**Background**

A toy company wants a folding camera quadcopter for first-time pilots, who carry it in a day bag and fly it indoors or outdoors in calm, dry air. It is flown from a separate 2.4 GHz handset, and a phone shows its pictures over Wi-Fi. The maker moulds plastics and assembles by hand.

**Goals**

- Folded, with rotors and battery fitted, it fits a pouch 145 mm long, 95 mm wide and 65 mm high.
- Open, it measures at most 280 × 280 mm over the turning rotors.
- Flying mass is 95 g.
- It hovers for 8 minutes on a charge.
- On a charged battery, full thrust is at least 1.4 times the flying weight.
- It holds its height when the pilot lets go of the throttle.
- The user can aim the main picture anywhere from level to straight down. A second view looks straight down.
- It opens and folds by hand and stays open in flight.
- It survives an upward knock of 5 N under any motor.
- The battery is changed without tools and can't be pushed home upside down.

**Constraints**

- Volume is 200,000 a year.
- Factory cost is at most US$11 with the battery, without handset and pouch.
- A mould may have one side slide at most.
- The board tester feeds one supply at a time, so no board may need two.
- The battery charges outside the aircraft, from a 5 V USB lead with a micro-USB B plug.
- Accessory rotor guards need a slot 5.0 × 1.0 mm, centred 11.7 mm beyond each rotor's axis.

# The design

### What the rotors must lift

I budget the pieces before drawing them: about 34 g of shells and screws, 36 g of arms with drives, 6 g of rotors, 8 g of boards and cameras, and 22 g of battery. With leads that is about 110 g, not 95 g, so I size the drives for 110 g. Each rotor then carries 0.110 × 9.81 / 4 = 0.27 N in hover. I ask 0.44 N of it at full throttle, which is 1.6 times the weight.

The other load case is the 5 N knock. It acts 65.8 mm from an arm's pivot, so the hinge must bear 330 N·mm.

### Folding into the pouch

A rigid two-blade rotor 105 mm across can't be packed. The folded shafts lie 88 mm apart along the body, and 88 + 105 = 193 mm against the 145 mm allowed. Laid across the body, the front pair would be 52 + 105 = 157 mm wide against 95 mm. So each blade swings on its own pin and lies along its arm.

If all four arms fold at one level, the front and rear arms lie side by side. That adds a 10.6 mm beam on each flank and takes the width from 84 to 105 mm, over the limit of 95. End to end, two arms of about 86 mm are too long.

I therefore stack them. The front arms fold back at z 37.5, and the rear arms fold forward at z 13.9, under the head. The rear rotors' top, at z 31.7, passes 0.8 mm under the head. Folded, the aircraft is 130 × 84 × 55 mm.

The arms open by 130°, the front pair first. That leaves at least 27 mm between rotor discs, and 248 × 240 mm overall.

### Why the motors are geared

Brushless motors would each need a three-phase driver, and the cost aim rules them out. A coreless brushed motor, 8 × 16 mm, needs one transistor.

In hover the ideal power is 0.27^1.5 / √(2 × 1.2 × 0.0087) = 0.97 W per rotor. I assume the blades are half as good as ideal, so 1.9 W at 6,300 rpm, or 2.9 mN·m. Full thrust needs about 4.8 mN·m at 8,000 rpm. A blocked motor gives (7 − 0.17) × 0.69 = 4.7 mN·m, and less once it turns, so direct drive can't reach full thrust.

With 9 teeth driving 41, the ratio is 4.56. At 2 A the rotor gets 1.83 × 0.69 × 4.56 × 0.9 = 5.2 mN·m.

This also fixes the rotor's size. Torque at a given thrust grows with diameter, so a 120 mm rotor would need 5.5 mN·m. An 80 mm rotor would need about 30% more power and bring the flight below 7 minutes.

### Rotor drive and blades

The pinion is PA6 and the gear acetal, as unlike plastics run better together. A stainless shaft, 1.47 mm, runs in two bronze bushes of 1.5 mm, and its head carries the lift. The gear is pressed on until the floor of its bore stops on the shaft's tip. The parts themselves set the 0.2 mm of end play, and nobody adjusts it.

Motor and bushes push into seats with six ribs, each crushed 0.1 mm, which take up moulding tolerance. The pod has vents for the motor, and since the air is dry there are no seals. A lug outside each pod carries the guard's slot.

The blades are polypropylene, which bends in a strike. They drop on to pins of the PA6 lower hub, and the upper hub traps them.

### A hinge that stays open

Each arm root is a hollow cup on a post. An acetal retainer, 3.4 mm thick, holds it down with two screws. Two spring fingers on the retainer drop into notches in the cup at both ends of the swing. A separate spring and ball would add pieces and labour to all four hinges.

Whichever way the arm turns, one finger is pulled and the other pushed. The pulled one sits on a 50° flank that presses the arm on its stop, and the pushed one rides a 10° ramp that doesn't wedge. I estimate 19 N·mm of hold against the rotor's 5, and release at 55 to 75 N·mm, about 1 N at the pod.

The root runs on a ring of 6.6 mm radius. The knock puts about 330 / 13.2 = 25 N on each side, and a ring of the shell above backs the root. End play of 0.1 mm lets the rotor end rock 0.1 × 65.8 / 13.2 = 0.5 mm. On feet 9.0 mm long the rear pods would stand only 0.3 mm off the floor and could touch on landing. The belly's feet are therefore 9.7 mm long, which leaves 1.0 mm.

### Three shells round a battery

The belly holds the battery bay, the cameras and the rear posts. The lower shell closes the bay and carries the flight board and the front posts. The upper shell covers the rest. With two shells parted at the upper rim, the low rear hinges and the high front ones would share one moulding, with the rotor gap between them formed from the side.

The battery holds one 600 mAh pouch cell good for 12 A, and four motors at 2 A draw 8 A. Two contact blades per pole can carry 7 A each. A thumb latch under the tail hooks into the belly. Its barb leans 30°, along its own swing, so that a pull doesn't lift it. A rib at the bay's mouth fits a groove in the lid and refuses an upside-down pack.

The charger sits on its own small board beside the protection board. Together they would need USB and cell supplies at once, which the tester can't give.

### Cameras, boards and leads

The main camera turns on two stubs, and squeezed silicone washers hold it where the user leaves it. A servo would cost more and add mass. A fin stops it at level and at straight down. The second camera looks through the belly.

The flight board carries the inertial sensor, the radio, the motor transistors and a barometer under a foam pad, for holding height. Motor leads run along the arm, through the hollow root and into the body. A glue bead anchors each pair at the board, because the leads flex whenever an arm folds.

### Moulds and other processes

At 200,000 a year the structural pieces are injection moulded in ABS, with 1.0 mm as the usual wall. Only the upper shell and the battery tray need a slide, one each. Lenses are polycarbonate. The shaft is headed from wire and ground. Motors, bushes, connectors and camera modules are bought. All 36 screws are 1.4 mm, in three lengths.

### Assembly and service

Cameras, contacts and video board go into the belly. The rear arms follow with their rotors already on, because the head will cover them. The lower shell comes down over the rear leads through open slots, so nothing is threaded. Then come the flight board, the front arms, soldering from above, the upper shell and the front rotors. The battery slides in last.

With the battery out, four screws from below free the upper shell. Changing a rear arm also means lifting the lower shell and unsoldering leads.

### Check against the brief

- **Folded size:** met, 130 × 84 × 55 mm with the blades laid along the arms, against 145 × 95 × 65 mm.
- **Open size:** met, 248 × 240 mm against 280 × 280 mm.
- **Mass 95 g:** missed, at an estimated 110 g. The 1.0 mm walls, chosen so that the moulds fill, are the main cause. Before release for tooling, the shells, arms and battery case need thinner walls, to take out 110 − 95 = 15 g. These must still fill in the mould, and may cost strength in the 5 N knock. The model still has the 1.0 mm walls.
- **Hover 8 minutes:** to be tested. 0.54 Ah / 4 A gives 8.1 minutes with a tenth left in the cell, which is no real margin. The 15 g still to come out must provide one, as a lighter aircraft hovers on less power.
- **Thrust 1.4 times weight:** to be tested. I expect 1.6 when charged, and about 1.4 at half charge.
- **Height hold:** to be tested.
- **Camera views:** met, 0 to 90°, plus the fixed view down.
- **Opening by hand, staying open:** to be tested, as the detent forces depend on friction.
- **5 N knock:** to be tested on front and rear hinges.
- **Battery change:** met, with no tools, and keyed: the pack is 11.7 mm high, and upside down it finds only 11.0 mm under the rib. The latch's tongue strains about 0.5 × 0.113 / 3.8 = 1.5% at each press, so it needs a cycle test.
- **USB plug, guard slot, one slide, one supply per board:** met. The battery's side has an 8.2 × 3.5 mm opening for micro-USB B. The guard's slot is 5.0 × 1.0 mm, centred 10.1 + 1.1 + 0.5 = 11.7 mm beyond the rotor's axis. No mould has more than one slide. The charger board takes only USB's 5 V, and the other three boards only the cell's 3.7 V.
- **Cost:** not costed, so the US$11 limit stays open. Parts, moulding and labour must be priced against it before moulds are ordered. Brushed motors, hand-set camera and arms, and one screw diameter serve it. Separate moulds for left and right arms, and 36 hand-driven screws, work against it.

design.py (build123d, millimetres) builds the pieces and their assembly, and ends with product, the parts list, where each made piece names the folder of its shop programs. Its other words: bodies: what moves as one, the first standing still; joins: how the copies of a body hold; joints: a tree, each at 0 in the pose drawn; after: joints that move first; holds_by: the pair that keeps a setting, or hand, or load; stops: copies that meet at the end of a range; couples: gears, screws, belts and cables; followers: pushed along until they touch; cables: drawn only; order: each copy with the way it comes from, and how far; show: about six seconds of the product at work; comes_out: pulls right out; limbs: a latch, tab or flap that bends as part of its piece; yearly: how many are made in a year; spec: the ratings, loads, sizes and flows of such a product; drives: what moves each axis; tools: tool points with their payload; balances: it walks, flies, swims or balances. Part 1 of 3:

FILE: design.py
"""Folding camera quadcopter, folded: x to the right, y toward the nose, z up."""

import functools
import math

from build123d import *


WALL, SKIN, PACK_WALL = 1.0, 1.0, 1.0  # of most mouldings, of the upper shell and of the battery's case
DRAFT, RIB_DRAFT, INSIDE_R = 1.0, 0.7, 0.4
FIT = 0.1  # a side, where one moulding locates another

# Tapping screws 1.4 and their bosses
SCREW_D, SCREW_SHORT, SCREW_PIVOT, SCREW_LONG = 1.4, 5, 8, 10
PILOT_D, PILOT_DEPTH, CLEAR_D, HEAD_ROOM_D = 1.1, 5.0, 1.6, 3.2
BOSS_D, WELL_D, SPIGOT = 3.2, 5.4, 0.6

# Levels of the body
KEEL_Z, FLOOR_Z = 6.5, 9.7  # undersides of the belly
DECK_Z = 22.7  # seam between belly and lower shell
LEDGE_Z = 32.5  # underside of the head, over the folded rear rotors
RIM_Z, TAIL_RIM_Z = 34.9, 25.7  # seam under the upper shell
RIM_STEP = (-19.5, -24.0)  # y where that seam drops
CROWN_Z = 48.7
NOSE_Y, TAIL_Y = 60.0, -60.4

# Upper shell: y, half width, crown, half width of the band, its step, width and height of the rounded edge
TAIL_ROWS = [
    (TAIL_Y, 11.6, 42.5, 8.0, 0.4, 1.6, 1.8),
    (-59.3, 13.1, 43.4, 8.4, 0.6, 2.3, 2.4),
    (-56.8, 14.4, 44.5, 8.7, 0.8, 3.0, 3.0),
    (-51.0, 15.8, 46.1, 8.9, 0.8, 3.6, 3.6),
    (-42.0, 17.1, 47.9, 9.1, 0.8, 4.0, 4.0),
    (-32.0, 18.1, CROWN_Z, 9.3, 0.8, 4.2, 4.2),
    (-9.0, 19.6, CROWN_Z, 9.5, 0.8, 4.2, 3.8),
    (1.3, 20.2, CROWN_Z, 9.5, 0.8, 3.2, 2.6),
]
HEAD_ROWS = [
    (8.5, 27.9, CROWN_Z, 9.5, 0.8, 3.2, 2.2),
    (15.0, 28.4, CROWN_Z, 9.5, 0.8, 3.2, 2.2),
    (30.0, 27.8, 48.4, 9.4, 0.8, 3.2, 2.4),
    (45.0, 25.7, 46.9, 9.0, 0.7, 3.4, 3.0),
    (53.0, 23.4, 45.2, 8.5, 0.5, 3.4, 3.0),
    (56.3, 21.6, 44.1, 8.2, 0.3, 3.4, 2.8),
    (58.7, 18.4, 42.9, 8.0, 0.2, 3.2, 2.4),
    (NOSE_Y, 14.5, 41.7, 7.8, 0.2, 2.6, 2.0),
]
BAND_BEVEL, PANEL_FALL, SKIRT_DRAFT, NOSE_LEAN, TAIL_LEAN = 1.4, 0.075, 1.3, 3.0, 5.0
BUTTON_Y, BUTTON_R, BUTTON_GAP, NECK_W, NECK_END_Y = -1.2, 4.2, 0.6, 4.4, -6.4
PLUNGER_Y, PLUNGER_D, BUTTON_PLAY = 1.5, 2.0, 0.05  # the tongue bends only 0.3 to work the switch: 3.7 N, and 18 MPa in its neck
ARROW_YS, ARROW_W, ARROW_L, ARROW_STEM = (-19.4, -23.4, -27.4), 3.4, 2.6, 1.1  # the stem is wide enough for its steel
VENT_YS, VENT_L, VENT_X, VENT_SKEW, VENT_SILL_Z = (-8.2, -18.6, -28.8), 5.6, 14.3, 1.4, 42.5
ARM_SLOT_Y, ARM_SLOT_Z = 0.3, 44.8  # the slot that a front arm swings in
FOLD_PAD_Y = -16.5
TAIL_LENS = (13.0, 3.0, 38.7)  # width, height, z of its middle
NOSE_LENS = (18.0, 3.0)
LIGHT_WINDOW = (7.0, 15.0, -25.0)  # width, length, y of its middle
SHELL_SCREWS = [(s * x, y) for x, y in ((20.0, 44.5), (9.3, -55.0)) for s in (1, -1)]

# Lower shell and belly
BAY_X, BELLY_X, BELLY_NOSE_Y, BELLY_TAIL_Y = 15.3, 16.5, 55.5, -60.6
BELLY_WALL = BELLY_X - BAY_X
TUB = [(17.7, RIM_STEP[1]), (17.7, -12.0), (16.4, 6.0), (16.4, 49.0), (12.5, BELLY_NOSE_Y - 0.2)]
KEEL_X, KEEL_YS = 9.3, (-52.5, 40.5)
FEET = [(s * 13.0, y) for y in (-46.0, 34.0) for s in (1, -1)]  # they leave 1.0 under the rear pods, which can rock by 0.5
BELLY_SCREWS = [(s * x, y) for x, y in ((12.6, 44.5), (20.3, -48.5)) for s in (1, -1)]
BELLY_WELL_Z = 12.3
DECK_WINDOWS = [(0, 25.8, 27.0, 31.0), (0, -7.5, 27.0, 20.4), (0, -32.5, 26.0, 20.4), (0, -51.5, 11.0, 12.0)]  # x, y, width, length
KEEL_SLOT, KEEL_SLOT_PITCH, KEEL_SLOT_ROWS = (12.0, 1.8), 3.2, [(-12.5, 10), (20.0, 5)]  # cooling; y of a row's middle, and its slots
LAMP_Y, LAMP_Z = 51.0, 36.5
DUCT_W, LEAD_SLOT_W = 5.0, 2.6

# Arms. An arm is drawn folded, pivot at the origin, pointing to -y, with its seam on z = 0.
ARM_L, ARM_HALF, FOLD = 65.5, 5.3, 130
PIVOT = {"front": (20.0, 9.5, 37.5), "rear": (24.0, -33.5, 13.9)}  # right side
OFFSET = {"front": 5.9, "rear": 4.4}  # the beam lies outboard of the pivot
INNER_EDGE, OUTER_EDGE, BEND_Y = {"front": 0.6, "rear": -3.2}, {"front": 11.9, "rear": 7.6}, -28.0  # the beam near its root
KNUCKLE = {"front": [(11.9, -2.2), (9.3, 3.8), (2.6, 6.4)], "rear": [(7.6, 0.6), (3.4, 5.2)]}
ARM_TOP, ARM_RIDGE, ARM_DRAFT, COVER_DEPTH = 6.0, 7.1, 2.0, 2.2
CREASE_Y, CREASE_ANGLE = -14.7, 16  # the valley across a front arm
ROOT_R, CUP_R, LEDGE_H, SILL_H = 7.0, 5.6, 1.2, 3.4
POST_R, POST_PLAY, PAD_R, END_PLAY = 3.1, 0.1, 4.3, 0.05
THRUST_R, RIM_PLAY = 6.6, 0.15  # the root runs between a ring below and a ring of the shell above
POST_FLOOR, DOUBLER_R, DOUBLER_T, EAR_RIB_T = 1.3, 8.0, 1.7, 1.2  # what carries a post
COVER_SCREW_Y, COVER_TAB_Y = -24.0, -13.0
POD = (10.1, 6.2, 9.8)  # egg: radius round the rotor shaft, radius at the motor's end, their distance
POD_CUP_TOP, POD_CUP_FOOT, POD_DEPTH = (6.7, 6.1, 9.2), (5.9, 5.5, 9.2), 12.9
POD_SCREW_X = 8.4
POD_VENT, POD_OUTLET_YS, POD_INLET_Y = (6.0, 1.3), (-1.8, 0.7, 3.2), -7.9  # air for the motor; y from the rotor shaft
LUG_R, LUG_OUT, LUG_H, GUARD_SLOT = 8.2, 5.3, 2.4, (5.0, 1.0)  # socket for a propeller guard
CAP, CAP_TOP, CAP_STEP_R, CAP_STEP_TOP, CAP_ROOF = (9.9, 4.6, 7.2), 11.4, 7.8, 12.1, 1.1

# Fold detent. The retainer is drawn with its stem toward +x, and a spring finger runs round each side of it.
# Either way that the arm turns, one finger is pulled and the other pushed: the pulled one sits on a steep flank, which sends the arm home,
# and the pushed one on a ramp too flat to wedge it. Against the rotor's 5 N mm, they hold it on its stop with 19, and let go at 55 to 75
RETAINER_T, RETAINER_R, RETAINER_ANGLE, RETAINER_SCREW_Y = 3.4, 5.45, 150, 1.6
RETAINER_CORE_R, RETAINER_STEM, RETAINER_HEEL_X = 2.95, 2.4, -3.2
DOWELS, DOWEL_H, DOWEL_PLAY = [(2.0, 1.2), (-1.9, 1.5)], 1.6, 0.05  # x and diameter: unlike, so that it goes on one way only; either face may be up
FINGER_INSIDE_R, FINGER_TAPER, FINGER_END = 4.4, 0.45, 112  # the inner edge is off centre, so that a finger thins toward its nose
FINGER_ROOT, FINGER_SWING = 20, 7.5  # the angle at which a finger leaves the stem, and how far it bends
DETENT_R, DETENT_ANGLE, DETENT_SEAT_ANGLE = 0.6, 106, 108  # a nose as moulded, and as it sits
DETENT_DEPTH, DETENT_PRELOAD, NOTCH_SPARE = 0.32, 0.22, 0.1  # a nose sits so deep in its notch, bent back so far, and so far off the floor
STEEP_FLANK, FLAT_FLANK, NOTCH_BACK = 50, 10, 10

# Rotor drive, heights from the arm's seam
MOTOR_D, MOTOR_L, MOTOR_SHAFT_D, MOTOR_SHAFT_L, MOTOR_Z = 8.0, 16.0, 0.8, 5.0, ARM_TOP - WALL
MOTOR_KNURL = (0.87, 3.3)  # over its ridges, and its length from the tip
MODULE, PINION_TEETH, GEAR_TEETH, SHIFT = 0.3, 9, 41, 0.35
PINION_THINNING, GEAR_THINNING = 0.03, 0.07  # together, the backlash
CENTRES = MODULE * (PINION_TEETH + GEAR_TEETH) / 2
RATIO = GEAR_TEETH / PINION_TEETH
PINION_W, GEAR_Z, GEAR_W, TOOTH_LEAD = 3.7, 6.45, 2.2, 0.35
PINION_Z = MOTOR_Z + MOTOR_SHAFT_L - PINION_W  # a flat ram presses it on until it stops on the shaft's tip
GEAR_HUB_D, GEAR_RIM_D, STUB_D, STUB_FLATS = 4.4, 9.4, 3.6, 2.8
GEAR_WEB_Z = (GEAR_W - WALL) / 2  # the web lies in the middle, and the gate's scar in the groove under it
BUSH_BORE, BUSH_D, BUSH_L, BUSH_FLANGE = 1.5, 3.0, 2.5, (3.8, 0.3)
BUSH_TUBE_Z, BUSH_SEAT, MOTOR_SEAT = -3.5, 2.7, MOTOR_L / 2
SHAFT_D, SHAFT_L, SHAFT_HEAD = 1.47, 14.1, (2.5, 0.6)
TIP_D, TIP_L, KNURL_D = 1.3, 3.6, 1.4  # the tip is stepped down, and its knurl passes through the bushes without touching them
SHAFT_Z = BUSH_TUBE_Z - BUSH_FLANGE[1] - 0.05
GEAR_FLOOR = 0.8  # the gear is pressed on until this floor stops on the shaft's ground tip, which leaves 0.2 of end play
PRESS = 0.01  # on a shaft's plain diameter; its knurl bites beyond that
CRUSH_RIBS, CRUSH_ANGLE, CRUSH = 6, 60, 0.1  # sharp ribs in the seats of motor and bushes, and how far each tip is crushed

# Rotor
HUB_Z, HUB_L, HUB_W, HUB_T, HUB_GAP, HUB_RIB, HUB_RIB_H = 12.6, 18.2, 6.6, 0.9, 2.4, 0.7, 0.9
HUB_TOP_Z = HUB_Z + HUB_T + HUB_GAP
BLADE_Z = HUB_Z + HUB_T + HUB_GAP / 2
PIN_X, PIN_D, EYE_PLAY, HUB_BOSS_D, BLADE_SWING = 5.9, 2.2, 0.25, 5.4, 105
HUB_SEAT_T = 0.7  # under the screw, whose head lies flush
BLADE_PAD, BLADE_PAD_T = (3.0, 2.7, 5.9), HUB_GAP - EYE_PLAY
PAD_BEND_Y, PAD_RISE = 4.2, 0.8  # outside the hub the pad rises with the blade, and stands proud of it all round
# Blade: distance from its pin, chord ahead of and behind its axis, pitch angle, camber, thickness
BLADE_ROWS = [
    (1.8, 2.3, 2.3, 0, 0.0, 1.1),
    (5.0, 4.1, 4.7, 6, 0.1, 1.1),
    (9.0, 5.3, 6.7, 16, 0.7, 1.0),
    (13.0, 5.4, 7.1, 20, 1.2, 0.95),
    (25.0, 4.8, 5.8, 18, 1.05, 0.9),
    (38.0, 4.0, 4.3, 15, 0.8, 0.85),
    (45.4, 3.5, 3.5, 13, 0.65, 0.85),
    (46.7, 2.6, 2.6, 13, 0.4, 0.85),
]
BLADE_EDGE = 0.65  # a land for the melt
# The rotors at rest: end, side, sense (1 is anticlockwise from above), the hub's angle, the blades' angles from +y
ROTORS = {
    "front right": ("front", 1, 1, -7, (2, -4)),
    "front left": ("front", -1, -1, 10, (1, 2)),
    "rear right": ("rear", 1, -1, 0, (183, 183)),
    "rear left": ("rear", -1, 1, 0, (181, 179)),
}

# Cameras
CAMERA_Y, CAMERA_Z, TILT = 50.5, 14.1, 90
CAMERA_W, CAMERA_H, CAMERA_FRONT, CAMERA_BACK, CAMERA_FACE_T = 16.0, 11.5, 7.5, 1.8, 1.2
CAMERA_STUB_D, CHEEK_X, CHEEK_T = 3.0, 8.75, 1.6
WASHER_D, WASHER_T = 5.0, 1.0  # squeezed by a fifth between housing and cheek
FIN_R, FIN_T, FIN_XS = 8.2, 1.6, (-7.0, -1.0)
TAIL_X, TAIL_SLOT = 2.8, (6.0, 1.6)  # for a flexible tail 5.5 wide
SENSOR_W, SENSOR_L, LENS_D, LENS_L = 8.0, 4.5, 6.5, 3.5
SENSOR_PLAY, SENSOR_RIB_L, SENSOR_RIB_H = 0.05, 6.4, 2.5  # two ribs flank each module's square body
DOWN_CAMERA_Y = 33.0

# Battery module, drawn from the middle of its seam at the rear end
PACK_AT = (0, -61.0, 16.25)
PACK_L, PACK_W, PACK_BELOW, PACK_ABOVE = 67.0, 30.0, 5.5, 6.2
LATCH_W, LATCH_L, LATCH_T, LATCH_DROP, LATCH_CORNER = 8.4, 7.0, 1.0, 7.6, (1.8, 4.6)
LATCH_SLIT, GRIP_T, GRIP_SHORT = 1.0, 1.2, 0.2  # the latch lies between two fixed cheeks, which guard it and which the pack is pulled by
LATCH_BACK, LATCH_ROOT_Z, LATCH_TOP_Z = 0.6, -2.2, -6.0  # its tongue hangs from a lintel that is thicker by its set-back
LATCH_FLARE, LATCH_FLEX_Z = 0.45, -3.8  # at the tongue's root, and the level that it bends about
HOOK_W, HOOK_Z, HOOK_END, BARB_Y, BARB_H = 6.0, -8.35, 15.0, 11.6, 1.2
LATCH_SWING, LATCH_PLAY, BARB_HOOK = 6.5, 0.35, 30  # the barb's face lies along its swing, so that a pull doesn't lift it
CATCH_RAMP, CATCH_RAMP_H = 20, 0.5  # on the keel's rear edge
KEY_X, KEY_W, KEY_H, KEY_PLAY = 8.2, 1.8, 1.0, 0.3  # a rib at the bay's mouth and a groove in the lid refuse a pack that is upside down
SNAP_YS, SNAP_L, SNAP_SINK = (11.5, 38.0), 7.0, 1.0
SNAP_W, SNAP_BARB, SNAP_Z, LOOP_H = 2.8, 0.55, 1.7, 3.1
USB_Y, USB_OPENING, USB_PANEL_SINK = 58.7, (8.2, 3.5), 0.4  # micro-USB B, over a sunk panel
CELL, CELL_Y, CELL_STOP_Z = (25.0, 37.0, 8.0), 27.5, 2.4  # it lies on a closed floor, between two walls
THERMISTOR, THERMISTOR_AT = (2.4, 4.0, 0.6), (-7.0, 26.0)  # on the middle of the cell, away from the charger's heat
PITCH, CONTACT_BLADE, CONTACT_TAIL = 2.5, (0.6, 6.0, 2.0), 3.0  # blade battery connector, 4 poles at 2.5
SOCKET, HEADER, LEAF_T = (11.0, 8.5, 3.4), (11.0, 2.5, 3.4), 0.15  # its two housings, and the socket's springs

# Boards: width, y of both ends, z of the underside, thickness
FLIGHT_BOARD = (24.6, -47.0, 6.5, 30.9, 0.8)
FLIGHT_SCREWS = [(9.6, -20.0), (-9.6, -20.0)]
FLIGHT_RESTS = [(s * x, y) for x, y in ((4.6, 4.5), (9.0, -44.5)) for s in (1, -1)]
MOTOR_PADS = {"front": [(10.4, 4.4), (10.4, 2.0)], "rear": [(10.4, -41.0), (10.4, -38.6)]}  # right side: plus, switched minus
BATTERY_PADS = [(-2.2, -5.6), (2.2, -5.6)]
LAMP_PADS = [(-6.6, 4.6), (-6.6, 2.8)]
RADIO_AERIAL_PAD, VIDEO_SOCKET_AT, BAROMETER_AT = (-3.5, -45.0), (0, -10.6), (0, -31.0)
FOAM_PAD = (6.0, 4.0, 0.5)  # side, thickness, corner radius
SWITCH_H, SWITCH_TRAVEL = 7.0, 0.25
VIDEO_BOARD = (27.0, 17.5, 41.0, 16.1, 0.8)
VIDEO_SCREWS = [(11.2, 20.0), (-11.2, 38.5)]
VIDEO_RESTS = [(-11.2, 20.0), (11.2, 38.5)]
VIDEO_PADS = [(-8.4, 19.4), (-6.6, 19.4), (-4.8, 19.4)]
VIDEO_AERIAL_PAD, FLEX_SOCKETS = (11.8, 26.0), [(TAIL_X, 37.4), (-7.2, DOWN_CAMERA_Y)]  # each socket is in line with its camera's tail
PACK_BOARD, PACK_BOARD_X = (19.2, 49.0, 65.7, 0.6, 0.8), 4.1  # the cell's protection and the contacts
CHARGER_BOARD, CHARGER_X = (7.0, 47.2, *PACK_BOARD[2:]), -10.2  # a board of its own, as each is tested on one supply
PACK_PEG, SOCKET_PEG, CHARGER_PEG, PEG_HOLE_D = (11.2, 63.2), (-3.0, 63.2), (-11.2, 51.4), 1.5
PACK_RESTS = [(-11.8, 64.4), (11.2, 50.4)]
FENCE_YS, BUTTRESS_YS, BUTTRESS_X = (54.1, 63.0), (54.6, 60.0), -1.5  # between the two boards; it takes the push of the USB plug
CELL_PADS = [(-2.0, 51.0), (2.0, 51.0)]
CHARGER_PADS, CHARGE_IN_PADS = [(-8.1, 50.3), (-8.1, 52.5)], [(-4.1, 50.3), (2.5, 54.7)]  # plus, minus
THERMISTOR_PADS = [(-12.4, 48.4), (-11.0, 48.4)]

GEAR_BORE_L, JOURNAL_L = SHAFT_Z + SHAFT_L - GEAR_Z, SHAFT_L - TIP_L - 0.2
CAP_PILOT_Z = SCREW_LONG - WALL + 0.6
HOOD_Z = PIVOT["rear"][2] + ARM_TOP + RIM_PLAY
PACK_BOARD_TOP = PACK_BOARD[3] + PACK_BOARD[4]
FLIGHT_TOP = FLIGHT_BOARD[3] + FLIGHT_BOARD[4]
VIDEO_TOP = VIDEO_BOARD[3] + VIDEO_BOARD[4]
CONTACT_Z = PACK_AT[2] + PACK_BOARD_TOP + SOCKET[2] / 2
BULKHEAD_Y = PACK_AT[1] + PACK_L + 0.15
CONTACT_Y = BULKHEAD_Y + BELLY_WALL
GRIP_X = LATCH_W / 2 + LATCH_SLIT


def slope(angle):
    return math.tan(math.radians(angle))


def polar(r, angle):
    return (r * math.cos(math.radians(angle)), r * math.sin(math.radians(angle)))


def both_sides(points):
    """A right half outline, running toward +y, with its mirror image."""
    return [*points, *[(-x, y) for x, y in reversed(points)]]


def outline(points, radius=0.0, corners=None):
    """A face through these points, with all its corners rounded, or those named and their mirror images."""
    face = Face(Wire.make_polygon([(x, y, 0) for x, y in points]))
    face = face if face.normal_at().Z > 0 else Face(Wire.make_polygon([(x, y, 0) for x, y in reversed(points)]))
    chosen = [v for v in face.vertices() if corners is None or any(math.dist((abs(v.X), v.Y), c) < 0.01 for c in corners)]
    return face.fillet_2d(radius, chosen) if radius else face


def oblong(x0, x1, y0, y1, radius=0.0):
    return outline([(x0, y0), (x1, y0), (x1, y1), (x0, y1)], radius)


def egg(size, inset=0.0, at=(0, 0)):
    """Two circles and their tangents: the large one at `at`, the small one toward +y."""
    large, small, apart = size[0] - inset, size[1] - inset, size[2]
    (c, s), (x, y) = polar(1, math.degrees(math.asin((large - small) / apart))), at
    a, b = [(x + k * large * c, y + large * s, 0) for k in (-1, 1)], [(x + k * small * c, y + apart + small * s, 0) for k in (1, -1)]
    return Face(Wire([Edge.make_three_point_arc(a[0], (x, y - large, 0), a[1]), Edge.make_line(a[1], b[0]), Edge.make_three_point_arc(b[0], (x, y + apart + small, 0), b[1]), Edge.make_line(b[1], a[0])]))


def drafted(face, z0, z1, draft=DRAFT):
    """The face, laid at z0, drawn to z1; it narrows on the way by the draft angle."""
    with BuildPart() as solid:
        extrude(face.moved(Location((0, 0, z0))), amount=abs(z1 - z0), dir=(0, 0, z1 - z0))
        if draft:
            sides = [f for f in solid.faces() if abs(f.normal_at().Z) < 0.01]
            return solid.part.solid().draft(sides, Plane((0, 0, z0), z_dir=(0, 0, z1 - z0)), draft)
    return solid.part.solid()


def rounded(core, z):
    """A core with its edges at z rounded."""
    return core.fillet(INSIDE_R, core.edges().filter_by_position(Axis.Z, z - 0.01, z + 0.01))


def rib(x0, x1, y0, y1, z0, z1, draft=RIB_DRAFT):
    return drafted(oblong(min(x0, x1), max(x0, x1), min(y0, y1), max(y0, y1)), z0, z1, draft)


def peg(at, d, z0, z1, draft=RIB_DRAFT):
    """A round boss or core pin of diameter d at z0."""
    plane = Plane((at[0], at[1], z0), x_dir=(1, 0, 0), z_dir=(0, 0, z1 - z0))
    if not draft:
        return Solid.make_cylinder(d / 2, abs(z1 - z0), plane)
    return Solid.make_cone(d / 2, d / 2 - abs(z1 - z0) * slope(draft), abs(z1 - z0), plane)


def pilot(at, mouth_z, end_z):
    """The cored hole for a tapping screw."""
    return peg(at, PILOT_D + 0.05, mouth_z, end_z, 0.6)


def across(points, x0, x1):
    """A side view (y, z), drawn from x0 to x1."""
    return Solid.extrude(Face(Wire.make_polygon([(x0, y, z) for y, z in points])), (x1 - x0, 0, 0))


def along(points, y0, y1):
    """An end view (x, z), drawn from y0 to y1."""
    return Solid.extrude(Face(Wire.make_polygon([(x, y0, z) for x, z in points])), (0, y1 - y0, 0))


def paired(*solids):
    """Features of the right side, with their mirror images."""
    return [s for solid in solids for s in (solid, solid.mirror(Plane.YZ))]


def even(rows, count):
    """Rows at even steps on curves through the given ones that never overshoot."""
    steps = [math.dist(a[:2], b[:2]) ** 0.7 for a, b in zip(rows, rows[1:])]
    rates = [[(v - u) / h for u, v in zip(a, b)] for a, b, h in zip(rows, rows[1:], steps)]
    slopes = [rates[0], *([2 * p * q / (p + q) if p * q > 0 else 0 for p, q in zip(a, b)] for a, b in zip(rates, rates[1:])), rates[-1]]
    out = []
    for i in range(count):
        s, k = i * sum(steps) / (count - 1), 0
        while k < len(steps) - 1 and s > steps[k]:
            s, k = s - steps[k], k + 1
        t, h = s / steps[k], steps[k]
        out.append([(1 + 2 * t) * (1 - t) ** 2 * a + t * (1 - t) ** 2 * h * p + t * t * (3 - 2 * t) * b + t * t * (t - 1) * h * q for a, b, p, q in zip(rows[k], rows[k + 1], slopes[k], slopes[k + 1])])
    return out


def pivot_pad_z(end):
    return PIVOT[end][2] - COVER_DEPTH - END_PLAY


def retainer_z(end):
    return PIVOT[end][2] + LEDGE_H + END_PLAY


def open_edge(end, distance, beyond=0.0):
    """A point on the outer edge of a right arm when it stands open, at this distance from the pivot."""
    (x, y), (u, v) = polar(OUTER_EDGE[end] + beyond, FOLD), polar(distance, FOLD - 90)
    return (PIVOT[end][0] + x + u, PIVOT[end][1] + (y + v) * (1 if end == "front" else -1))


def on_post(end, x, y):
    """A point of the retainer, on a right post."""
    u, v, _ = Vector(x, y).rotate(Axis.Z, RETAINER_ANGLE)
    return (PIVOT[end][0] + u, PIVOT[end][1] + (v if end == "front" else -v))


def pivot_post(end, foot_z):
    """The pad and post that a right arm turns on, with the retainer's two dowels."""
    with BuildPart() as post:
        add([peg(PIVOT[end], 2 * PAD_R, foot_z, pivot_pad_z(end), 0), peg(PIVOT[end], 2 * POST_R, pivot_pad_z(end), retainer_z(end), DRAFT)])
        chamfer(post.edges().group_by(Axis.Z)[-1], 0.25)
        add([peg(on_post(end, x, 0), d, retainer_z(end), retainer_z(end) + DOWEL_H, RIB_DRAFT) for x, d in DOWELS])
        chamfer(post.edges().group_by(Axis.Z)[-1], 0.3)
    return post.part


def thrust_ring(end, face_z, foot_z):
    """A ring that a right arm's root bears on, from below or from above."""
    with BuildPart() as ring:
        add(peg(PIVOT[end], 2 * THRUST_R, face_z, foot_z, -RIB_DRAFT))
        add(peg(PIVOT[end], 2 * (THRUST_R - WALL), face_z, foot_z, RIB_DRAFT), mode=Mode.SUBTRACT)
    return ring.part


def pivot_pocket(end, underside_z):
    return peg(PIVOT[end], 2 * PAD_R - 2.8, underside_z, pivot_pad_z(end) - POST_FLOOR, DRAFT)


def retainer_screws(end):
    return [on_post(end, 0, k * RETAINER_SCREW_Y) for k in (1, -1)]


def screw_well(at, foot_z, top_z):
    """A hollow seat for a screw's head, with a socket on top for the boss that it draws down."""
    return peg(at, WELL_D, top_z + SPIGOT, foot_z, -RIB_DRAFT)


def head_room(at, foot_z, top_z):
    return peg(at, HEAD_ROOM_D, top_z - WALL, foot_z, -RIB_DRAFT)


def well_holes(at, foot_z, top_z):
    return [head_room(at, foot_z, top_z), peg(at, CLEAR_D, top_z - WALL, top_z, 0), peg(at, BOSS_D + 0.15, top_z, top_z + SPIGOT, -20)]


def sensor_ribs(seat_z, foot_z):
    """On each side of a camera module that lies on seat_z, with a lead-in at the top."""
    x, way = SENSOR_W / 2 + SENSOR_PLAY, math.copysign(1, seat_z - foot_z)
    top = seat_z + way * SENSOR_RIB_H
    section = [(x - 0.03, foot_z), (x + 0.02, top - way * 0.4), (x + 0.3, top), (x + WALL - 0.05, top), (x + WALL + 0.05, foot_z)]
    return paired(along(section, -SENSOR_RIB_L / 2, SENSOR_RIB_L / 2))


# ---- Upper shell


@functools.cache
def shell_rows(inset):
    """The rows of the tail and of the head, moved in by inset; each ends with the lean of its skirt, and with how far and from what height its plane leans."""
    tail, head = even(TAIL_ROWS, 17), even(HEAD_ROWS, 17)
    rows, out = tail + head, []
    ways = [(1, 0), *[((b[1] - a[1]) / math.dist(a[:2], b[:2]), (b[0] - a[0]) / math.dist(a[:2], b[:2])) for a, b in zip(rows, rows[1:])], (-1, 0)]
    for (y, half, crown, band, step, wide, high), a, b in zip(rows, ways, ways[1:]):
        mitre = inset / (1 + a[0] * b[0] + a[1] * b[1])
        lean = slope(SKIRT_DRAFT) / max((a[1] + b[1]) / 2, 0.4)
        tilt = (slope(TAIL_LEAN) * max(1 - (y - TAIL_Y) / 20, 0) ** 2, TAIL_RIM_Z) if y < 0 else (-slope(NOSE_LEAN) * max(1 - (NOSE_Y - y) / 20, 0) ** 2, RIM_Z)
        out.append((y + (a[0] + b[0]) * mitre, half - (a[1] + b[1]) * mitre, crown - inset, band - 0.25 * inset, step, wide - 0.5 * inset, high - 0.5 * inset, lean, *tilt))
    return out[: len(tail)], out[len(tail) :]


def shell_section(foot_z, y, half, crown, band, step, wide, high, lean, tilt, tilt_z):
    panel_z = crown - step - PANEL_FALL * (half - wide - band - BAND_BEVEL)
    skirt_z = panel_z - high
    skirt_x = half - lean * (skirt_z - RIM_Z)
    corners = [(half + lean * (RIM_Z - foot_z), foot_z), (skirt_x, skirt_z), (half - wide, panel_z), (band + BAND_BEVEL, crown - step), (band, crown)]
    point = lambda x, z: Vector(x, y + tilt * (z - tilt_z), z)
    points = [point(x, z) for x, z in both_sides(corners)]
    bulge = ((skirt_x + half - wide) / 2 + 0.16 * high, (skirt_z + panel_z) / 2 + 0.16 * wide)
    arcs = {1: point(*bulge), 7: point(-bulge[0], bulge[1])}
    return Wire([Edge.make_three_point_arc(a, arcs[k], b) if k in arcs else Edge.make_line(a, b) for k, (a, b) in enumerate(zip(points, points[1:] + points[:1]))])


@functools.cache
def shell_body(inset=0.0):
    """The upper shell's skin as a solid, or what lies inset inside it."""
    tail, head = shell_rows(inset)
    with BuildPart() as body:
        for rows in (tail, [tail[-1], head[0]], head):
            add(Solid.make_loft([shell_section(TAIL_RIM_Z - 2 - inset, *row) for row in rows], ruled=len(rows) == 2))
    return body.part


def shell_plan(inset, z):
    """The outline of the upper shell at its seam."""
    tail, head = [[Vector(r[1] + r[7] * (RIM_Z - z), r[0]) for r in rows] for rows in shell_rows(inset)]
    right = [Edge.make_spline(tail), Edge.make_line(tail[-1], head[0]), Edge.make_spline(head)]
    ends = [Edge.make_line(p, (-p.X, p.Y)) for p in (tail[0], head[-1])]
    return Face(Wire([*right, *ends, *[edge.mirror(Plane.YZ) for edge in right]]))


def under_seam(rise=0.0):
    """All that lies under the seam between the upper and the lower shell."""
    return across([(120, -50), (120, RIM_Z + rise), (RIM_STEP[0] - rise / 2, RIM_Z + rise), (RIM_STEP[1] - rise / 2, TAIL_RIM_Z + rise), (-120, TAIL_RIM_Z + rise), (-120, -50)], -90, 90)


def arm_slots():
    """Where the front arms swing; the slanted face is their stop when open."""
    corners = [(10, ARM_SLOT_Y), (36, ARM_SLOT_Y), open_edge("front", 31, 0.1), open_edge("front", -3, 0.1)]
    return paired(drafted(outline(corners), RIM_Z - 1, ARM_SLOT_Z, RIB_DRAFT))


def vents(wall=0.0):
    """Blind pockets in the shoulders; with a wall, what backs them inside."""
    x = VENT_X - wall
    corners = lambda y: [(x, y + wall), (x, y - VENT_L - wall), (VENT_X + 7, y - VENT_L - VENT_SKEW - wall), (VENT_X + 7, y - VENT_SKEW + wall)]
    return paired(*[drafted(outline(corners(y)), VENT_SILL_Z - wall, CROWN_Z + 1, -3) for y in VENT_YS])


def nose_notch():
    return rib(-NOSE_LENS[0] / 2, NOSE_LENS[0] / 2, NOSE_Y - 1.6, NOSE_Y + 2, RIM_Z - 1, RIM_Z + NOSE_LENS[1], 3)


def tail_window():
    width, height, z = TAIL_LENS
    return along(both_sides([(width / 2, z - height / 2), (width / 2, z + height / 2)]), TAIL_Y - 2, TAIL_Y + 2.6)


def upper_bearing():
    """The ring over the right front arm's root; it is open toward the body, for the leads."""
    x, y, z = PIVOT["front"]
    with BuildPart() as ring:
        add(thrust_ring("front", z + ARM_TOP + RIM_PLAY, CROWN_Z))
        add([rib(x - ROOT_R - 1, x, y - DUCT_W / 2, y + DUCT_W / 2, z, CROWN_Z, RIB_DRAFT), rib(x, x + ROOT_R + 1, y - ROOT_R - 1, y + 1, z, CROWN_Z, RIB_DRAFT)], mode=Mode.SUBTRACT)
    return ring.part


def make_upper_shell():
    with BuildPart() as shell:
        add(shell_body())
        add(shell_body(SKIN), mode=Mode.SUBTRACT)
        with BuildPart() as inside:
            add([*vents(SKIN + 0.1), *[peg(at, BOSS_D, RIM_Z, CROWN_Z, -RIB_DRAFT) for at in SHELL_SCREWS]])
            add(paired(drafted(outline([open_edge("front", 1, -0.3), open_edge("front", 25, -0.3), open_edge("front", 25, 1.1), open_edge("front", 1, 1.1)]), RIM_Z + 0.2, CROWN_Z, -RIB_DRAFT)))
            add(peg((0, PLUNGER_Y), PLUNGER_D, FLIGHT_TOP + SWITCH_H + BUTTON_PLAY, CROWN_Z, -RIB_DRAFT))
            add([pilot(at, RIM_Z, CROWN_Z) for at in SHELL_SCREWS], mode=Mode.SUBTRACT)
            add(shell_body(SKIN / 2), mode=Mode.INTERSECT)
        fold_x = PIVOT["front"][0] + OFFSET["front"] - ARM_HALF
        add(paired(rib(18.6, fold_x, FOLD_PAD_Y - 1, FOLD_PAD_Y + 1, RIM_Z, RIM_Z + 5)))  # stop for the folded arm
        add([under_seam(), *arm_slots()], mode=Mode.SUBTRACT)
        with BuildPart():
            add(paired(upper_bearing()))
            add(shell_body(SKIN / 2), mode=Mode.INTERSECT)
        add([*vents(), nose_notch(), tail_window()], mode=Mode.SUBTRACT)
        with BuildSketch(Plane.XY.offset(CROWN_Z + 0.5)) as slits:  # the button's tongue and the light arrows
            for grow, mode in ((BUTTON_GAP, Mode.ADD), (0, Mode.SUBTRACT)):
                with Locations((0, BUTTON_Y)):
                    Circle(BUTTON_R + grow, mode=mode)
                add(oblong(-NECK_W / 2 - grow, NECK_W / 2 + grow, NECK_END_Y - BUTTON_GAP + grow, BUTTON_Y), mode=mode)
            fillet(slits.vertices().group_by(Axis.Y)[0], 0.25)
            for y in ARROW_YS:
                add(outline(both_sides([(ARROW_W / 2, y - ARROW_L), (ARROW_STEM / 2, y - 0.9), (0.3, y)])))
            add(oblong(-ARROW_STEM / 2, ARROW_STEM / 2, ARROW_YS[-1] - ARROW_L - 0.8, ARROW_YS[0] - 1))
        extrude(amount=-2, mode=Mode.SUBTRACT)
        with BuildSketch(Plane.XY.offset(CROWN_Z + 0.5)):  # relief under the fingertip
            with Locations((0, BUTTON_Y)):
                Circle(2.8)
                Circle(2.3, mode=Mode.SUBTRACT)
            add(oblong(-1.4, 1.4, BUTTON_Y, BUTTON_Y + 3), mode=Mode.SUBTRACT)
            add(oblong(-0.25, 0.25, BUTTON_Y - 0.6, BUTTON_Y + 3.2))
        extrude(amount=-0.65, mode=Mode.SUBTRACT)
    return shell.part


def make_light_window():
    with BuildPart() as window:
        with BuildSketch():
            RectangleRounded(*LIGHT_WINDOW[:2], 1.5)
        extrude(amount=-1.2)
    return window.part


def lens(width, height, below):
    """A lens that fills an opening in a wall, on a flange behind it; it looks toward +z."""
    with BuildPart() as part:
        add(drafted(oblong(-width / 2 - 0.8, width / 2 + 0.8, -height / 2 - below, height / 2 + 0.7, 0.5), 0, -1.1, 0))
        add(drafted(oblong(FIT - width / 2, width / 2 - FIT, FIT - height / 2, height / 2 - FIT, 0.3), 0, SKIN + 0.1, 3))
    return part.part


def make_tail_lens():
    return lens(*TAIL_LENS[:2], 0.7)


def make_nose_lens():
    return lens(NOSE_LENS[0] - 0.5, NOSE_LENS[1], 0.7)


# ---- Lower shell


def haunch_root(beyond=0.0):
    """Where the face that stops a rear arm runs into the belly's side."""
    return open_edge("rear", (BELLY_X - open_edge("rear", 0, beyond)[0]) / polar(1, FOLD - 90)[0], beyond)


def haunch():
    """Behind a rear pivot; its front face stops the open arm."""
    return [(BELLY_X + 0.7, BELLY_TAIL_Y), (25.0, -51.5), open_edge("rear", 9), haunch_root()]


def belly_plan():
    side = [*haunch(), (BELLY_X, 49.0), (12.5, BELLY_NOSE_Y)]
    face = outline(both_sides(side), 5, side[-2:-1])
    return face.fillet_2d(2, [v for v in face.vertices() if abs(v.X) > 20])


def tub(inset):
    corners = [(x - inset, y - (inset if y > 0 else 6 * bool(inset) * (y == RIM_STEP[1]))) for x, y in TUB]
    return drafted(outline(both_sides(corners), 5 - inset, corners[-2:]), DECK_Z + inset, LEDGE_Z + 0.5 + 3 * bool(inset), -1.5)


def lower_shell_room(inset):
    """The inside of the lower shell, where the boards and leads lie."""
    with BuildPart() as room:
        extrude(shell_plan(inset, TAIL_RIM_Z).moved(Location((0, 0, DECK_Z + inset))), amount=6, dir=(0, 0, 1))
        add(rib(-40, 40, RIM_STEP[1] - inset, 70, 0, 50, 0), mode=Mode.SUBTRACT)
        extrude(shell_plan(inset, RIM_Z).moved(Location((0, 0, LEDGE_Z + inset))), amount=4, dir=(0, 0, 1))
        add(tub(inset))
    return room.part


def hood(inset, z0, z1):
    """Over the right rear pivot: the leads pass under it, and through its duct into the body."""
    x, y, _ = PIVOT["rear"]
    half = DUCT_W / 2 + WALL - inset
    with BuildPart() as part:
        add([peg((x, y), 2 * (ROOT_R - inset), z0, z1, DRAFT), rib(BELLY_X - 0.2, x, y - half, y + half, z0, z1, DRAFT)])
    return part.part


def hood_room():
    return hood(WALL + 0.1, HOOD_Z, TAIL_RIM_Z - WALL - 0.15)


def lead_slot():
    """From a duct to the deck's window: the shell comes down over the rear leads, and nothing is threaded."""
    y = PIVOT["rear"][1]
    return rib(12, BELLY_X + 0.4, y - LEAD_SLOT_W / 2, y + LEAD_SLOT_W / 2, DECK_Z, DECK_Z + WALL, 0)


def bay_key():
    x0, x1, y = KEY_X - KEY_W / 2, KEY_X + KEY_W / 2, TAIL_Y + 0.4
    return drafted(outline([(x0 + 0.4, y), (x1 - 0.4, y), (x1, y + 0.7), (x1, y + 3), (x0, y + 3), (x0, y + 0.7)]), DECK_Z, DECK_Z - KEY_H, DRAFT)


def make_lower_shell():
    with BuildPart() as shell:
        extrude(shell_plan(0, TAIL_RIM_Z).moved(Location((0, 0, DECK_Z))), amount=TAIL_RIM_Z - DECK_Z, dir=(0, 0, 1))
        add(rib(-40, 40, RIM_STEP[1] + 0.5, 70, 0, 50, 0), mode=Mode.SUBTRACT)
        with BuildPart():
            extrude(shell_plan(0, RIM_Z).moved(Location((0, 0, LEDGE_Z))), amount=RIM_Z - LEDGE_Z, dir=(0, 0, 1))
            add(tub(0))
            add(under_seam(), mode=Mode.INTERSECT)
        add(drafted(outline(both_sides(haunch()), 2, haunch()[1:3]), DECK_Z, DECK_Z + WALL, 0))
        add(paired(hood(0, DECK_Z, TAIL_RIM_Z), peg(PIVOT["rear"], 2 * ROOT_R, DECK_Z, HOOD_Z, DRAFT)))
        add(lower_shell_room(WALL), mode=Mode.SUBTRACT)
        add(paired(hood_room()), mode=Mode.SUBTRACT)
        add(paired(lead_slot()), mode=Mode.SUBTRACT)
        add([drafted(oblong(x - w / 2, x + w / 2, y - n / 2, y + n / 2, 3), DECK_Z - 1, DECK_Z + 2, 0) for x, y, w, n in DECK_WINDOWS], mode=Mode.SUBTRACT)
        with BuildPart(mode=Mode.PRIVATE) as doubler:  # the ledge is thicker round a front post
            add([peg(PIVOT["front"], 2 * DOUBLER_R, LEDGE_Z + WALL / 2, LEDGE_Z + DOUBLER_T, 20), thrust_ring("front", pivot_pad_z("front"), LEDGE_Z + WALL)])
            add(drafted(shell_plan(WALL / 2, RIM_Z), LEDGE_Z, RIM_Z + 1, 0), mode=Mode.INTERSECT)
            add(tub(WALL / 2), mode=Mode.SUBTRACT)
        add(paired(doubler.part, pivot_post("front", LEDGE_Z + WALL)))
        add([screw_well(at, well_foot(at) + WALL / 2, RIM_Z) for at in SHELL_SCREWS])
        add([peg(at, BOSS_D, BELLY_WELL_Z, DECK_Z + 0.1, -RIB_DRAFT) for at in BELLY_SCREWS])
        add([peg(at, d, FLIGHT_BOARD[3], DECK_Z + WALL / 2, -RIB_DRAFT) for places, d in ((FLIGHT_SCREWS, BOSS_D), (FLIGHT_RESTS, 1.8)) for at in places])
        add(paired(rib(CHEEK_X + 0.2, CHEEK_X + CHEEK_T - 0.2, CAMERA_Y - 1.3, CAMERA_Y + 1.3, CAMERA_Z + CAMERA_STUB_D / 2 + FIT / 2, DECK_Z + 0.1, -RIB_DRAFT)))  # these shut the camera's seats
        add(rib(*FIN_XS, CAMERA_Y + FIN_T / 2, CAMERA_Y + FIN_T / 2 + FIN_T, DECK_Z, CAMERA_Z + FIN_R - 1.4, 0))  # the camera's lower stop
        add(rib(-4, 4, CONTACT_Y + 0.7, CONTACT_Y + HEADER[1] - 0.7, DECK_Z, CONTACT_Z + HEADER[2] / 2 + 2 * FIT, 0))  # holds the contacts down
        add(bay_key())
        add(rib(-3.2, 3.2, LAMP_Y + 1.1, LAMP_Y + 2.1, LAMP_Z, DECK_Z + WALL / 2, -RIB_DRAFT))
        with Locations(Location((0, LAMP_Y + 1.6, LAMP_Z), (90, 0, 0))):
            Cylinder(1.5 + FIT / 2, 2, mode=Mode.SUBTRACT)  # cradle for the nose lamp
        add([hole for at in SHELL_SCREWS for hole in well_holes(at, well_foot(at), RIM_Z)], mode=Mode.SUBTRACT)
        add(paired(pivot_pocket("front", LEDGE_Z), *[pilot(at, retainer_z("front"), LEDGE_Z) for at in retainer_screws("front")]), mode=Mode.SUBTRACT)
        add([pilot(at, BELLY_WELL_Z, BELLY_WELL_Z + PILOT_DEPTH) for at in BELLY_SCREWS], mode=Mode.SUBTRACT)
        add([pilot(at, FLIGHT_BOARD[3], FLIGHT_BOARD[3] - PILOT_DEPTH) for at in FLIGHT_SCREWS], mode=Mode.SUBTRACT)
    return shell.part


def well_foot(at):
    return LEDGE_Z if at[1] > 0 else DECK_Z


# ---- Belly


def keel(inset):
    """The channel under the battery, for its latch and the lower camera; open at the tail."""
    half = KEEL_X - inset * 1.1
    lean = (FLOOR_Z - KEEL_Z) * slope(18)
    corners = both_sides([(half - lean + inset * slope(18), KEEL_Z + inset), (half + inset * slope(18), FLOOR_Z + inset)])
    with BuildPart() as channel:
        add(along(corners, KEEL_YS[0] - inset, KEEL_YS[1] - inset))
        add(across([(KEEL_YS[1] - inset + 0.01, FLOOR_Z + inset), (KEEL_YS[1] - inset - lean, KEEL_Z + inset), (KEEL_YS[1] + 1, KEEL_Z + inset)], -20, 20), mode=Mode.SUBTRACT)
    return channel.part


def contact_coring():
    return rib(-HEADER[0] / 2, HEADER[0] / 2, CONTACT_Y, CONTACT_Y + HEADER[1], KEEL_Z, CONTACT_Z - HEADER[2] / 2 - WALL - FIT, 0.6)


def latch_catch():
    """The window in the keel that the battery's barb drops into; its rear edge leans like the barb."""
    top, y, end = KEEL_Z + WALL, PACK_AT[1] + BARB_Y - LATCH_PLAY, PACK_AT[1] + HOOK_END + 0.6
    tip_z = PACK_AT[2] + HOOK_Z - BARB_H
    return across([(y + (KEEL_Z - tip_z) * slope(BARB_HOOK), KEEL_Z), (end, KEEL_Z), (end, top), (y + (top - tip_z) * slope(BARB_HOOK), top)], -HOOK_W / 2 - 0.5, HOOK_W / 2 + 0.5)


def catch_ramp():
    """Lifts the barb as the battery is pushed in."""
    y, top = KEEL_YS[0], KEEL_Z + WALL
    return across([(y, top - CATCH_RAMP_H), (y + CATCH_RAMP_H / slope(CATCH_RAMP), top), (y, top)], -HOOK_W / 2 - 0.5, HOOK_W / 2 + 0.5)


def down_camera_z():
    return KEEL_Z - 0.3 + LENS_L

def make_belly():
    top = FLOOR_Z + WALL
    sill_y = CAMERA_Y - FIN_R + 1.3
    rear_x, rear_y, _ = PIVOT["rear"]
    half, deep, high = HEADER[0] / 2, *HEADER[1:]
    with BuildPart() as belly:
        add(drafted(belly_plan(), top, FLOOR_Z, 25))
        add(drafted(belly_plan(), top, DECK_Z, RIB_DRAFT))
        bay = [(BAY_X, BELLY_TAIL_Y - 1), (BAY_X, 48.6), (11.7, BELLY_NOSE_Y - BELLY_WALL), (CHEEK_X + CHEEK_T, BELLY_NOSE_Y - BELLY_WALL), (CHEEK_X + CHEEK_T, sill_y - BELLY_WALL)]
        pocket = [(BELLY_X, BELLY_TAIL_Y + 1.2), (23.8, -51.1), open_edge("rear", 8.2, BELLY_WALL), haunch_root(BELLY_WALL)]
        add([drafted(outline(both_sides(bay), 3.8, bay[1:2]), top, DECK_Z, -RIB_DRAFT), *paired(drafted(outline(pocket, 0.8), top, DECK_Z, -RIB_DRAFT))], mode=Mode.SUBTRACT)
        add(rib(-CHEEK_X, CHEEK_X, sill_y, NOSE_Y, top, DECK_Z, -RIB_DRAFT), mode=Mode.SUBTRACT)  # the camera's recess
        add([rib(-CHEEK_X, CHEEK_X, sill_y, NOSE_Y, top, 0, 0), rib(-CHEEK_X - 0.2, CHEEK_X + 0.2, sill_y - 3, sill_y + 1, CAMERA_Z - FIN_T / 2, DECK_Z, -RIB_DRAFT)], mode=Mode.SUBTRACT)
        add(rib(-12, 12, CAMERA_Y - CAMERA_STUB_D / 2, CAMERA_Y + CAMERA_STUB_D / 2, CAMERA_Z, DECK_Z, -DRAFT), mode=Mode.SUBTRACT)
        with Locations(Location((0, CAMERA_Y, CAMERA_Z), (0, 90, 0))):
            Cylinder(CAMERA_STUB_D / 2, 24, mode=Mode.SUBTRACT)
        add(keel(0))
        with BuildPart():  # ribs under the ears, which carry the rear arms' lift into the keel
            add(paired(*[rib(KEEL_X - 1.8, rear_x + PAD_R, y - EAR_RIB_T / 2, y + EAR_RIB_T / 2, FLOOR_Z, KEEL_Z + 0.2) for y in (rear_y - PAD_R, rear_y + PAD_R)]))
            add(paired(along([(rear_x - PAD_R, KEEL_Z), (rear_x + PAD_R + 1, FLOOR_Z - 0.3), (rear_x + PAD_R + 1, KEEL_Z)], rear_y - ROOT_R, rear_y + ROOT_R)), mode=Mode.SUBTRACT)
        add([keel(WALL), rib(-GRIP_X - GRIP_T - 0.4, GRIP_X + GRIP_T + 0.4, BELLY_TAIL_Y - 1, KEEL_YS[0], top, 0, 0)], mode=Mode.SUBTRACT)
        add([latch_catch(), catch_ramp()], mode=Mode.SUBTRACT)
        with BuildSketch(Plane.XY.offset(KEEL_Z)):  # cooling slots
            for y, count in KEEL_SLOT_ROWS:
                with Locations((0, y)):
                    with GridLocations(0, KEEL_SLOT_PITCH, 1, count):
                        SlotOverall(*KEEL_SLOT)
        extrude(amount=WALL, mode=Mode.SUBTRACT)
        add([drafted(oblong(x - 1.1, x + 1.1, y - 4, y + 4, 0.9), FLOOR_Z, 0, 2) for x, y in FEET])
        add(paired(peg(PIVOT["rear"], 2 * ROOT_R, FLOOR_Z, top + 0.6, 0), rib(BELLY_X - 0.8, rear_x, rear_y - ROOT_R, rear_y + ROOT_R, FLOOR_Z, top + 0.6, 0), pivot_post("rear", top), thrust_ring("rear", pivot_pad_z("rear"), top)))
        add(paired(rib(BELLY_X - 0.8, rear_x + OFFSET["rear"] - POD[0] + 0.03, rear_y + ARM_L - 1.5, rear_y + ARM_L + 1.5, top, PIVOT["rear"][2] + 3)))  # stop for the folded arm
        add(rib(-half - BELLY_WALL - FIT, half + BELLY_WALL + FIT, BULKHEAD_Y, CONTACT_Y + deep + BELLY_WALL, KEEL_Z + WALL / 2, CONTACT_Z + high / 2, 0.6))  # holds the battery contacts
        add(contact_coring(), mode=Mode.SUBTRACT)
        add(rib(-half - FIT, half + FIT, CONTACT_Y - FIT, CONTACT_Y + deep + FIT, CONTACT_Z - high / 2, DECK_Z, 0), mode=Mode.SUBTRACT)
        add(rib(-PITCH * 1.75, PITCH * 1.75, BULKHEAD_Y - 1, BULKHEAD_Y + 7, CONTACT_Z - CONTACT_BLADE[2] / 2 - 2 * FIT, DECK_Z, 0), mode=Mode.SUBTRACT)
        add([peg(at, d, VIDEO_BOARD[3], top - WALL / 2, -RIB_DRAFT) for places, d in ((VIDEO_SCREWS, BOSS_D), (VIDEO_RESTS, 1.8)) for at in places])
        add([peg((0, DOWN_CAMERA_Y), LENS_D + 2 * (FIT + WALL), KEEL_Z + WALL, down_camera_z(), 0), *[screw_well(at, top - WALL / 2, BELLY_WELL_Z) for at in BELLY_SCREWS]])
        with Locations(Location((0, DOWN_CAMERA_Y, 0), (0, 0, 90))):
            add(sensor_ribs(down_camera_z(), KEEL_Z + WALL))
        add([hole for at in BELLY_SCREWS for hole in well_holes(at, FLOOR_Z, BELLY_WELL_Z)], mode=Mode.SUBTRACT)
        add([peg((0, DOWN_CAMERA_Y), LENS_D + 2 * FIT, KEEL_Z, top, 0), *[peg(at, HEAD_ROOM_D, FLOOR_Z, top, 0) for at in SHELL_SCREWS[2:]]], mode=Mode.SUBTRACT)
        add(paired(pivot_pocket("rear", FLOOR_Z), *[pilot(at, retainer_z("rear"), FLOOR_Z) for at in retainer_screws("rear")]), mode=Mode.SUBTRACT)
        add([pilot(at, VIDEO_BOARD[3], VIDEO_BOARD[3] - PILOT_DEPTH) for at in VIDEO_SCREWS], mode=Mode.SUBTRACT)
    return belly.part


# ---- Arms


def shaft_at(end):
    return (OFFSET[end], -ARM_L)


def motor_at(end):
    return (OFFSET[end], CENTRES - ARM_L)


def pod_screws(end):
    return [(OFFSET[end] + k * POD_SCREW_X, -ARM_L) for k in (1, -1)]


def pod_screw_holes(end):
    return [peg(at, CLEAR_D - 0.1, ARM_TOP, 0, -DRAFT) for at in pod_screws(end)]


def cover_screw(end):
    return ((INNER_EDGE[end] + OUTER_EDGE[end]) / 2, COVER_SCREW_Y)


def beam_edges(end, inset=0.0):
    """From the bend in the beam's inner edge, round the pod's end, to the bend in its outer edge."""
    at_pod = [(OFFSET[end] + k * (ARM_HALF - inset), 6 - ARM_L) for k in (-1, 1)]
    inner = [(INNER_EDGE[end] + inset, BEND_Y)] if end == "rear" else []
    return [*inner, *at_pod, (OUTER_EDGE[end] - inset, BEND_Y)]


def beam(end):
    face = outline([*beam_edges(end), *KNUCKLE[end], (INNER_EDGE[end], 3)], 5, KNUCKLE[end][:-1])
    return face.fillet_2d(60, [v for v in face.vertices() if abs(v.Y - BEND_Y) < 0.01])


def arm_room(end, z1, inset=WALL):
    """The channel in an arm, or in its cover, and the hollow of the pod."""
    root = [(OUTER_EDGE[end] - inset, -2.8), (OUTER_EDGE[end] - inset - 2.4, 2.7), (4, 1), (INNER_EDGE[end] + inset, -2)] if end == "front" else [(OUTER_EDGE[end] - inset, -6), (2, -3), (INNER_EDGE[end] + inset, -3)]
    with BuildPart() as room:
        add([rounded(drafted(face, 0, z1, ARM_DRAFT), z1) for face in (outline([*beam_edges(end, inset), *root], 1.2), egg(POD, inset, shaft_at(end)))])
        add(peg((0, 0), 2 * ROOT_R - 0.4, 0, z1, -DRAFT), mode=Mode.SUBTRACT)
    return room.part


def notch(angle, way, flank):
    """The outline of a notch whose nose sits at this angle, and leaves it that way round (1 is anticlockwise) up a flank of even slope."""
    touch = Vector(CUP_R + DETENT_DEPTH - DETENT_R, 0) + Vector(polar(DETENT_R, flank))
    at = lambda r, turn: Vector(polar(r, angle + way * turn))
    on_flank = lambda r: at(r, math.degrees(math.atan2(touch.Y, touch.X) + math.log(touch.length / r) / slope(flank)))
    floor_r, mouth_r = CUP_R + DETENT_DEPTH + NOTCH_SPARE, CUP_R - 0.1
    foot, mouth, back = on_flank(floor_r), on_flank(mouth_r), at(floor_r, -NOTCH_BACK)
    corners = [mouth, at(CUP_R - 1, 0), at(mouth_r, -NOTCH_BACK - 4), back]
    floor = Edge.make_three_point_arc(back, at(floor_r, -NOTCH_BACK / 1.2), foot)
    return Face(Wire([floor, Edge.make_three_point_arc(foot, on_flank((floor_r + mouth_r) / 2), mouth), *[Edge.make_line(a, b) for a, b in zip(corners, corners[1:])]]))


@functools.cache
def root_cup():
    """The hollow root of an arm, open at the top, with its four notches and the window that the leads come through."""
    with BuildSketch() as bore:
        Circle(CUP_R)
        for side, (folded, opened) in ((1, (STEEP_FLANK, FLAT_FLANK)), (-1, (FLAT_FLANK, STEEP_FLANK))):
            seat = RETAINER_ANGLE + side * DETENT_SEAT_ANGLE
            add([notch(seat, -1, folded), notch(seat - FOLD, 1, opened)])
    with BuildPart() as cup:
        add([drafted(bore.face(), LEDGE_H, ARM_RIDGE + 1, -RIB_DRAFT), peg((0, 0), 2 * CUP_R + 0.7, ARM_TOP, ARM_TOP - 0.5, 45)])
        with BuildPart():
            add(peg((0, 0), 2 * ROOT_R - 0.2, SILL_H, ARM_RIDGE + 1, -RIB_DRAFT))
            add(drafted(outline([(0, 0), (2.5, -9), (6.5, -7)]), SILL_H, ARM_RIDGE + 1, -DRAFT), mode=Mode.INTERSECT)
    return cup.part


def ribbed_seat(at, d, floor_z, mouth_z):
    """The core for a part of diameter d: a loose bore with ribs, led in at its mouth, that the part crushes."""
    tip, high = d / 2 - CRUSH, 4 * CRUSH
    vee = outline([(tip, 0), *[(tip + high, k * high * slope(CRUSH_ANGLE / 2)) for k in (-1, 1)]])
    with BuildPart() as core:
        add(peg((0, 0), d + FIT / 2, floor_z, mouth_z, -0.55))
        with PolarLocations(0, CRUSH_RIBS):
            add(drafted(vee, floor_z, mouth_z, 0), mode=Mode.SUBTRACT)
        add(peg((0, 0), d + 3 * FIT, mouth_z, mouth_z - math.copysign(0.6, mouth_z - floor_z), 25))
    return core.part.moved(Location((*at, 0)))


@functools.cache
def arm(end):
    x, y = shaft_at(end)
    with BuildPart() as part:
        add(drafted(beam(end), 0, ARM_RIDGE if end == "front" else ARM_TOP, ARM_DRAFT))
        chamfer(part.edges().group_by(Axis.Z)[-1], 1.2 if end == "front" else 0.6)
        if end == "front":
            valley = across([(11, ARM_RIDGE), (0, ARM_TOP + 0.05), (-4.5, ARM_RIDGE), (-4.5, 9), (11, 9)], -5, 20)
            add(valley.moved(Location((0, CREASE_Y, 0), (0, 0, CREASE_ANGLE))), mode=Mode.SUBTRACT)
            add([across([(-21, ARM_RIDGE), (17 - ARM_L, ARM_TOP), (-ARM_L, ARM_TOP), (-ARM_L, 9), (-21, 9)], -5, 20), peg((0, 0), 2 * ROOT_R - 0.2, ARM_TOP, 9, -DRAFT)], mode=Mode.SUBTRACT)
        with BuildPart() as pod:
            add(drafted(egg(POD, 0, (x, y)), 0, ARM_TOP, ARM_DRAFT))
            fillet(pod.edges().group_by(Axis.Z)[-1], 0.4)
        with BuildPart() as lug:
            add(peg((x, y - LUG_OUT), 2 * LUG_R, 0, LUG_H, ARM_DRAFT))
            fillet(lug.edges().group_by(Axis.Z)[-1], 0.4)
        add(peg((0, 0), 2 * ROOT_R, 0, ARM_TOP, DRAFT))
        add(arm_room(end, ARM_TOP - WALL), mode=Mode.SUBTRACT)
        add([peg(motor_at(end), MOTOR_D + 2 * (WALL + FIT), MOTOR_Z - MOTOR_SEAT, MOTOR_Z, -0.55), peg((x, y), BUSH_D + 2 * (WALL + FIT), BUSH_TUBE_Z, MOTOR_Z, -RIB_DRAFT)])
        add([rib(x - 2, x + 2, y, y + CENTRES, MOTOR_Z - MOTOR_SEAT, MOTOR_Z, -RIB_DRAFT), peg(cover_screw(end), BOSS_D, 0, MOTOR_Z, -RIB_DRAFT), *[rib(at[0] + k * 0.8, at[0] - k * 1.8, y - 1.8, y + 1.8, 0, MOTOR_Z, -RIB_DRAFT) for at, k in zip(pod_screws(end), (1, -1))]])
        with BuildSketch(Plane.XY.offset(ARM_TOP)):  # lip that centres the cap
            with Locations((x, y)):
                Circle(CAP[0] - WALL - FIT)
                Circle(CAP[0] - 2 * WALL - 2 * FIT, mode=Mode.SUBTRACT)
            add(oblong(x - 12, x + 12, y - 12, y - 3), mode=Mode.INTERSECT)
        extrude(amount=0.8)
        add([root_cup(), peg((0, 0), 2 * (POST_R + POST_PLAY), 0, LEDGE_H, 0)], mode=Mode.SUBTRACT)
        add([ribbed_seat(motor_at(end), MOTOR_D, MOTOR_Z, MOTOR_Z - MOTOR_SEAT), peg(motor_at(end), 4.2, MOTOR_Z, ARM_TOP, 0)], mode=Mode.SUBTRACT)
        add([ribbed_seat((x, y), BUSH_D, BUSH_TUBE_Z + BUSH_SEAT, BUSH_TUBE_Z), ribbed_seat((x, y), BUSH_D, ARM_TOP - BUSH_SEAT, ARM_TOP), peg((x, y), BUSH_D - 0.4, BUSH_TUBE_Z, ARM_TOP, DRAFT)], mode=Mode.SUBTRACT)
        add([peg(cover_screw(end), PILOT_D, 0, SCREW_SHORT - WALL + 0.6, 0), *pod_screw_holes(end)], mode=Mode.SUBTRACT)
        slot_y = y - POD[0] - 1.1
        add(rib(x - GUARD_SLOT[0] / 2, x + GUARD_SLOT[0] / 2, slot_y, slot_y - GUARD_SLOT[1], 0, LUG_H, 0), mode=Mode.SUBTRACT)
    return part.part


def pod_cup(end, inset):
    """The cup that hangs under a pod, round the motor."""
    with BuildPart() as cup:
        for size, z in ((POD_CUP_FOOT, inset - POD_DEPTH), (POD_CUP_TOP, inset - COVER_DEPTH)):
            with BuildSketch(Plane.XY.offset(z)):
                add(egg(size, inset, shaft_at(end)))
        loft()
        fillet(cup.edges().group_by(Axis.Z)[0], 1.5 - inset)
    return cup.part
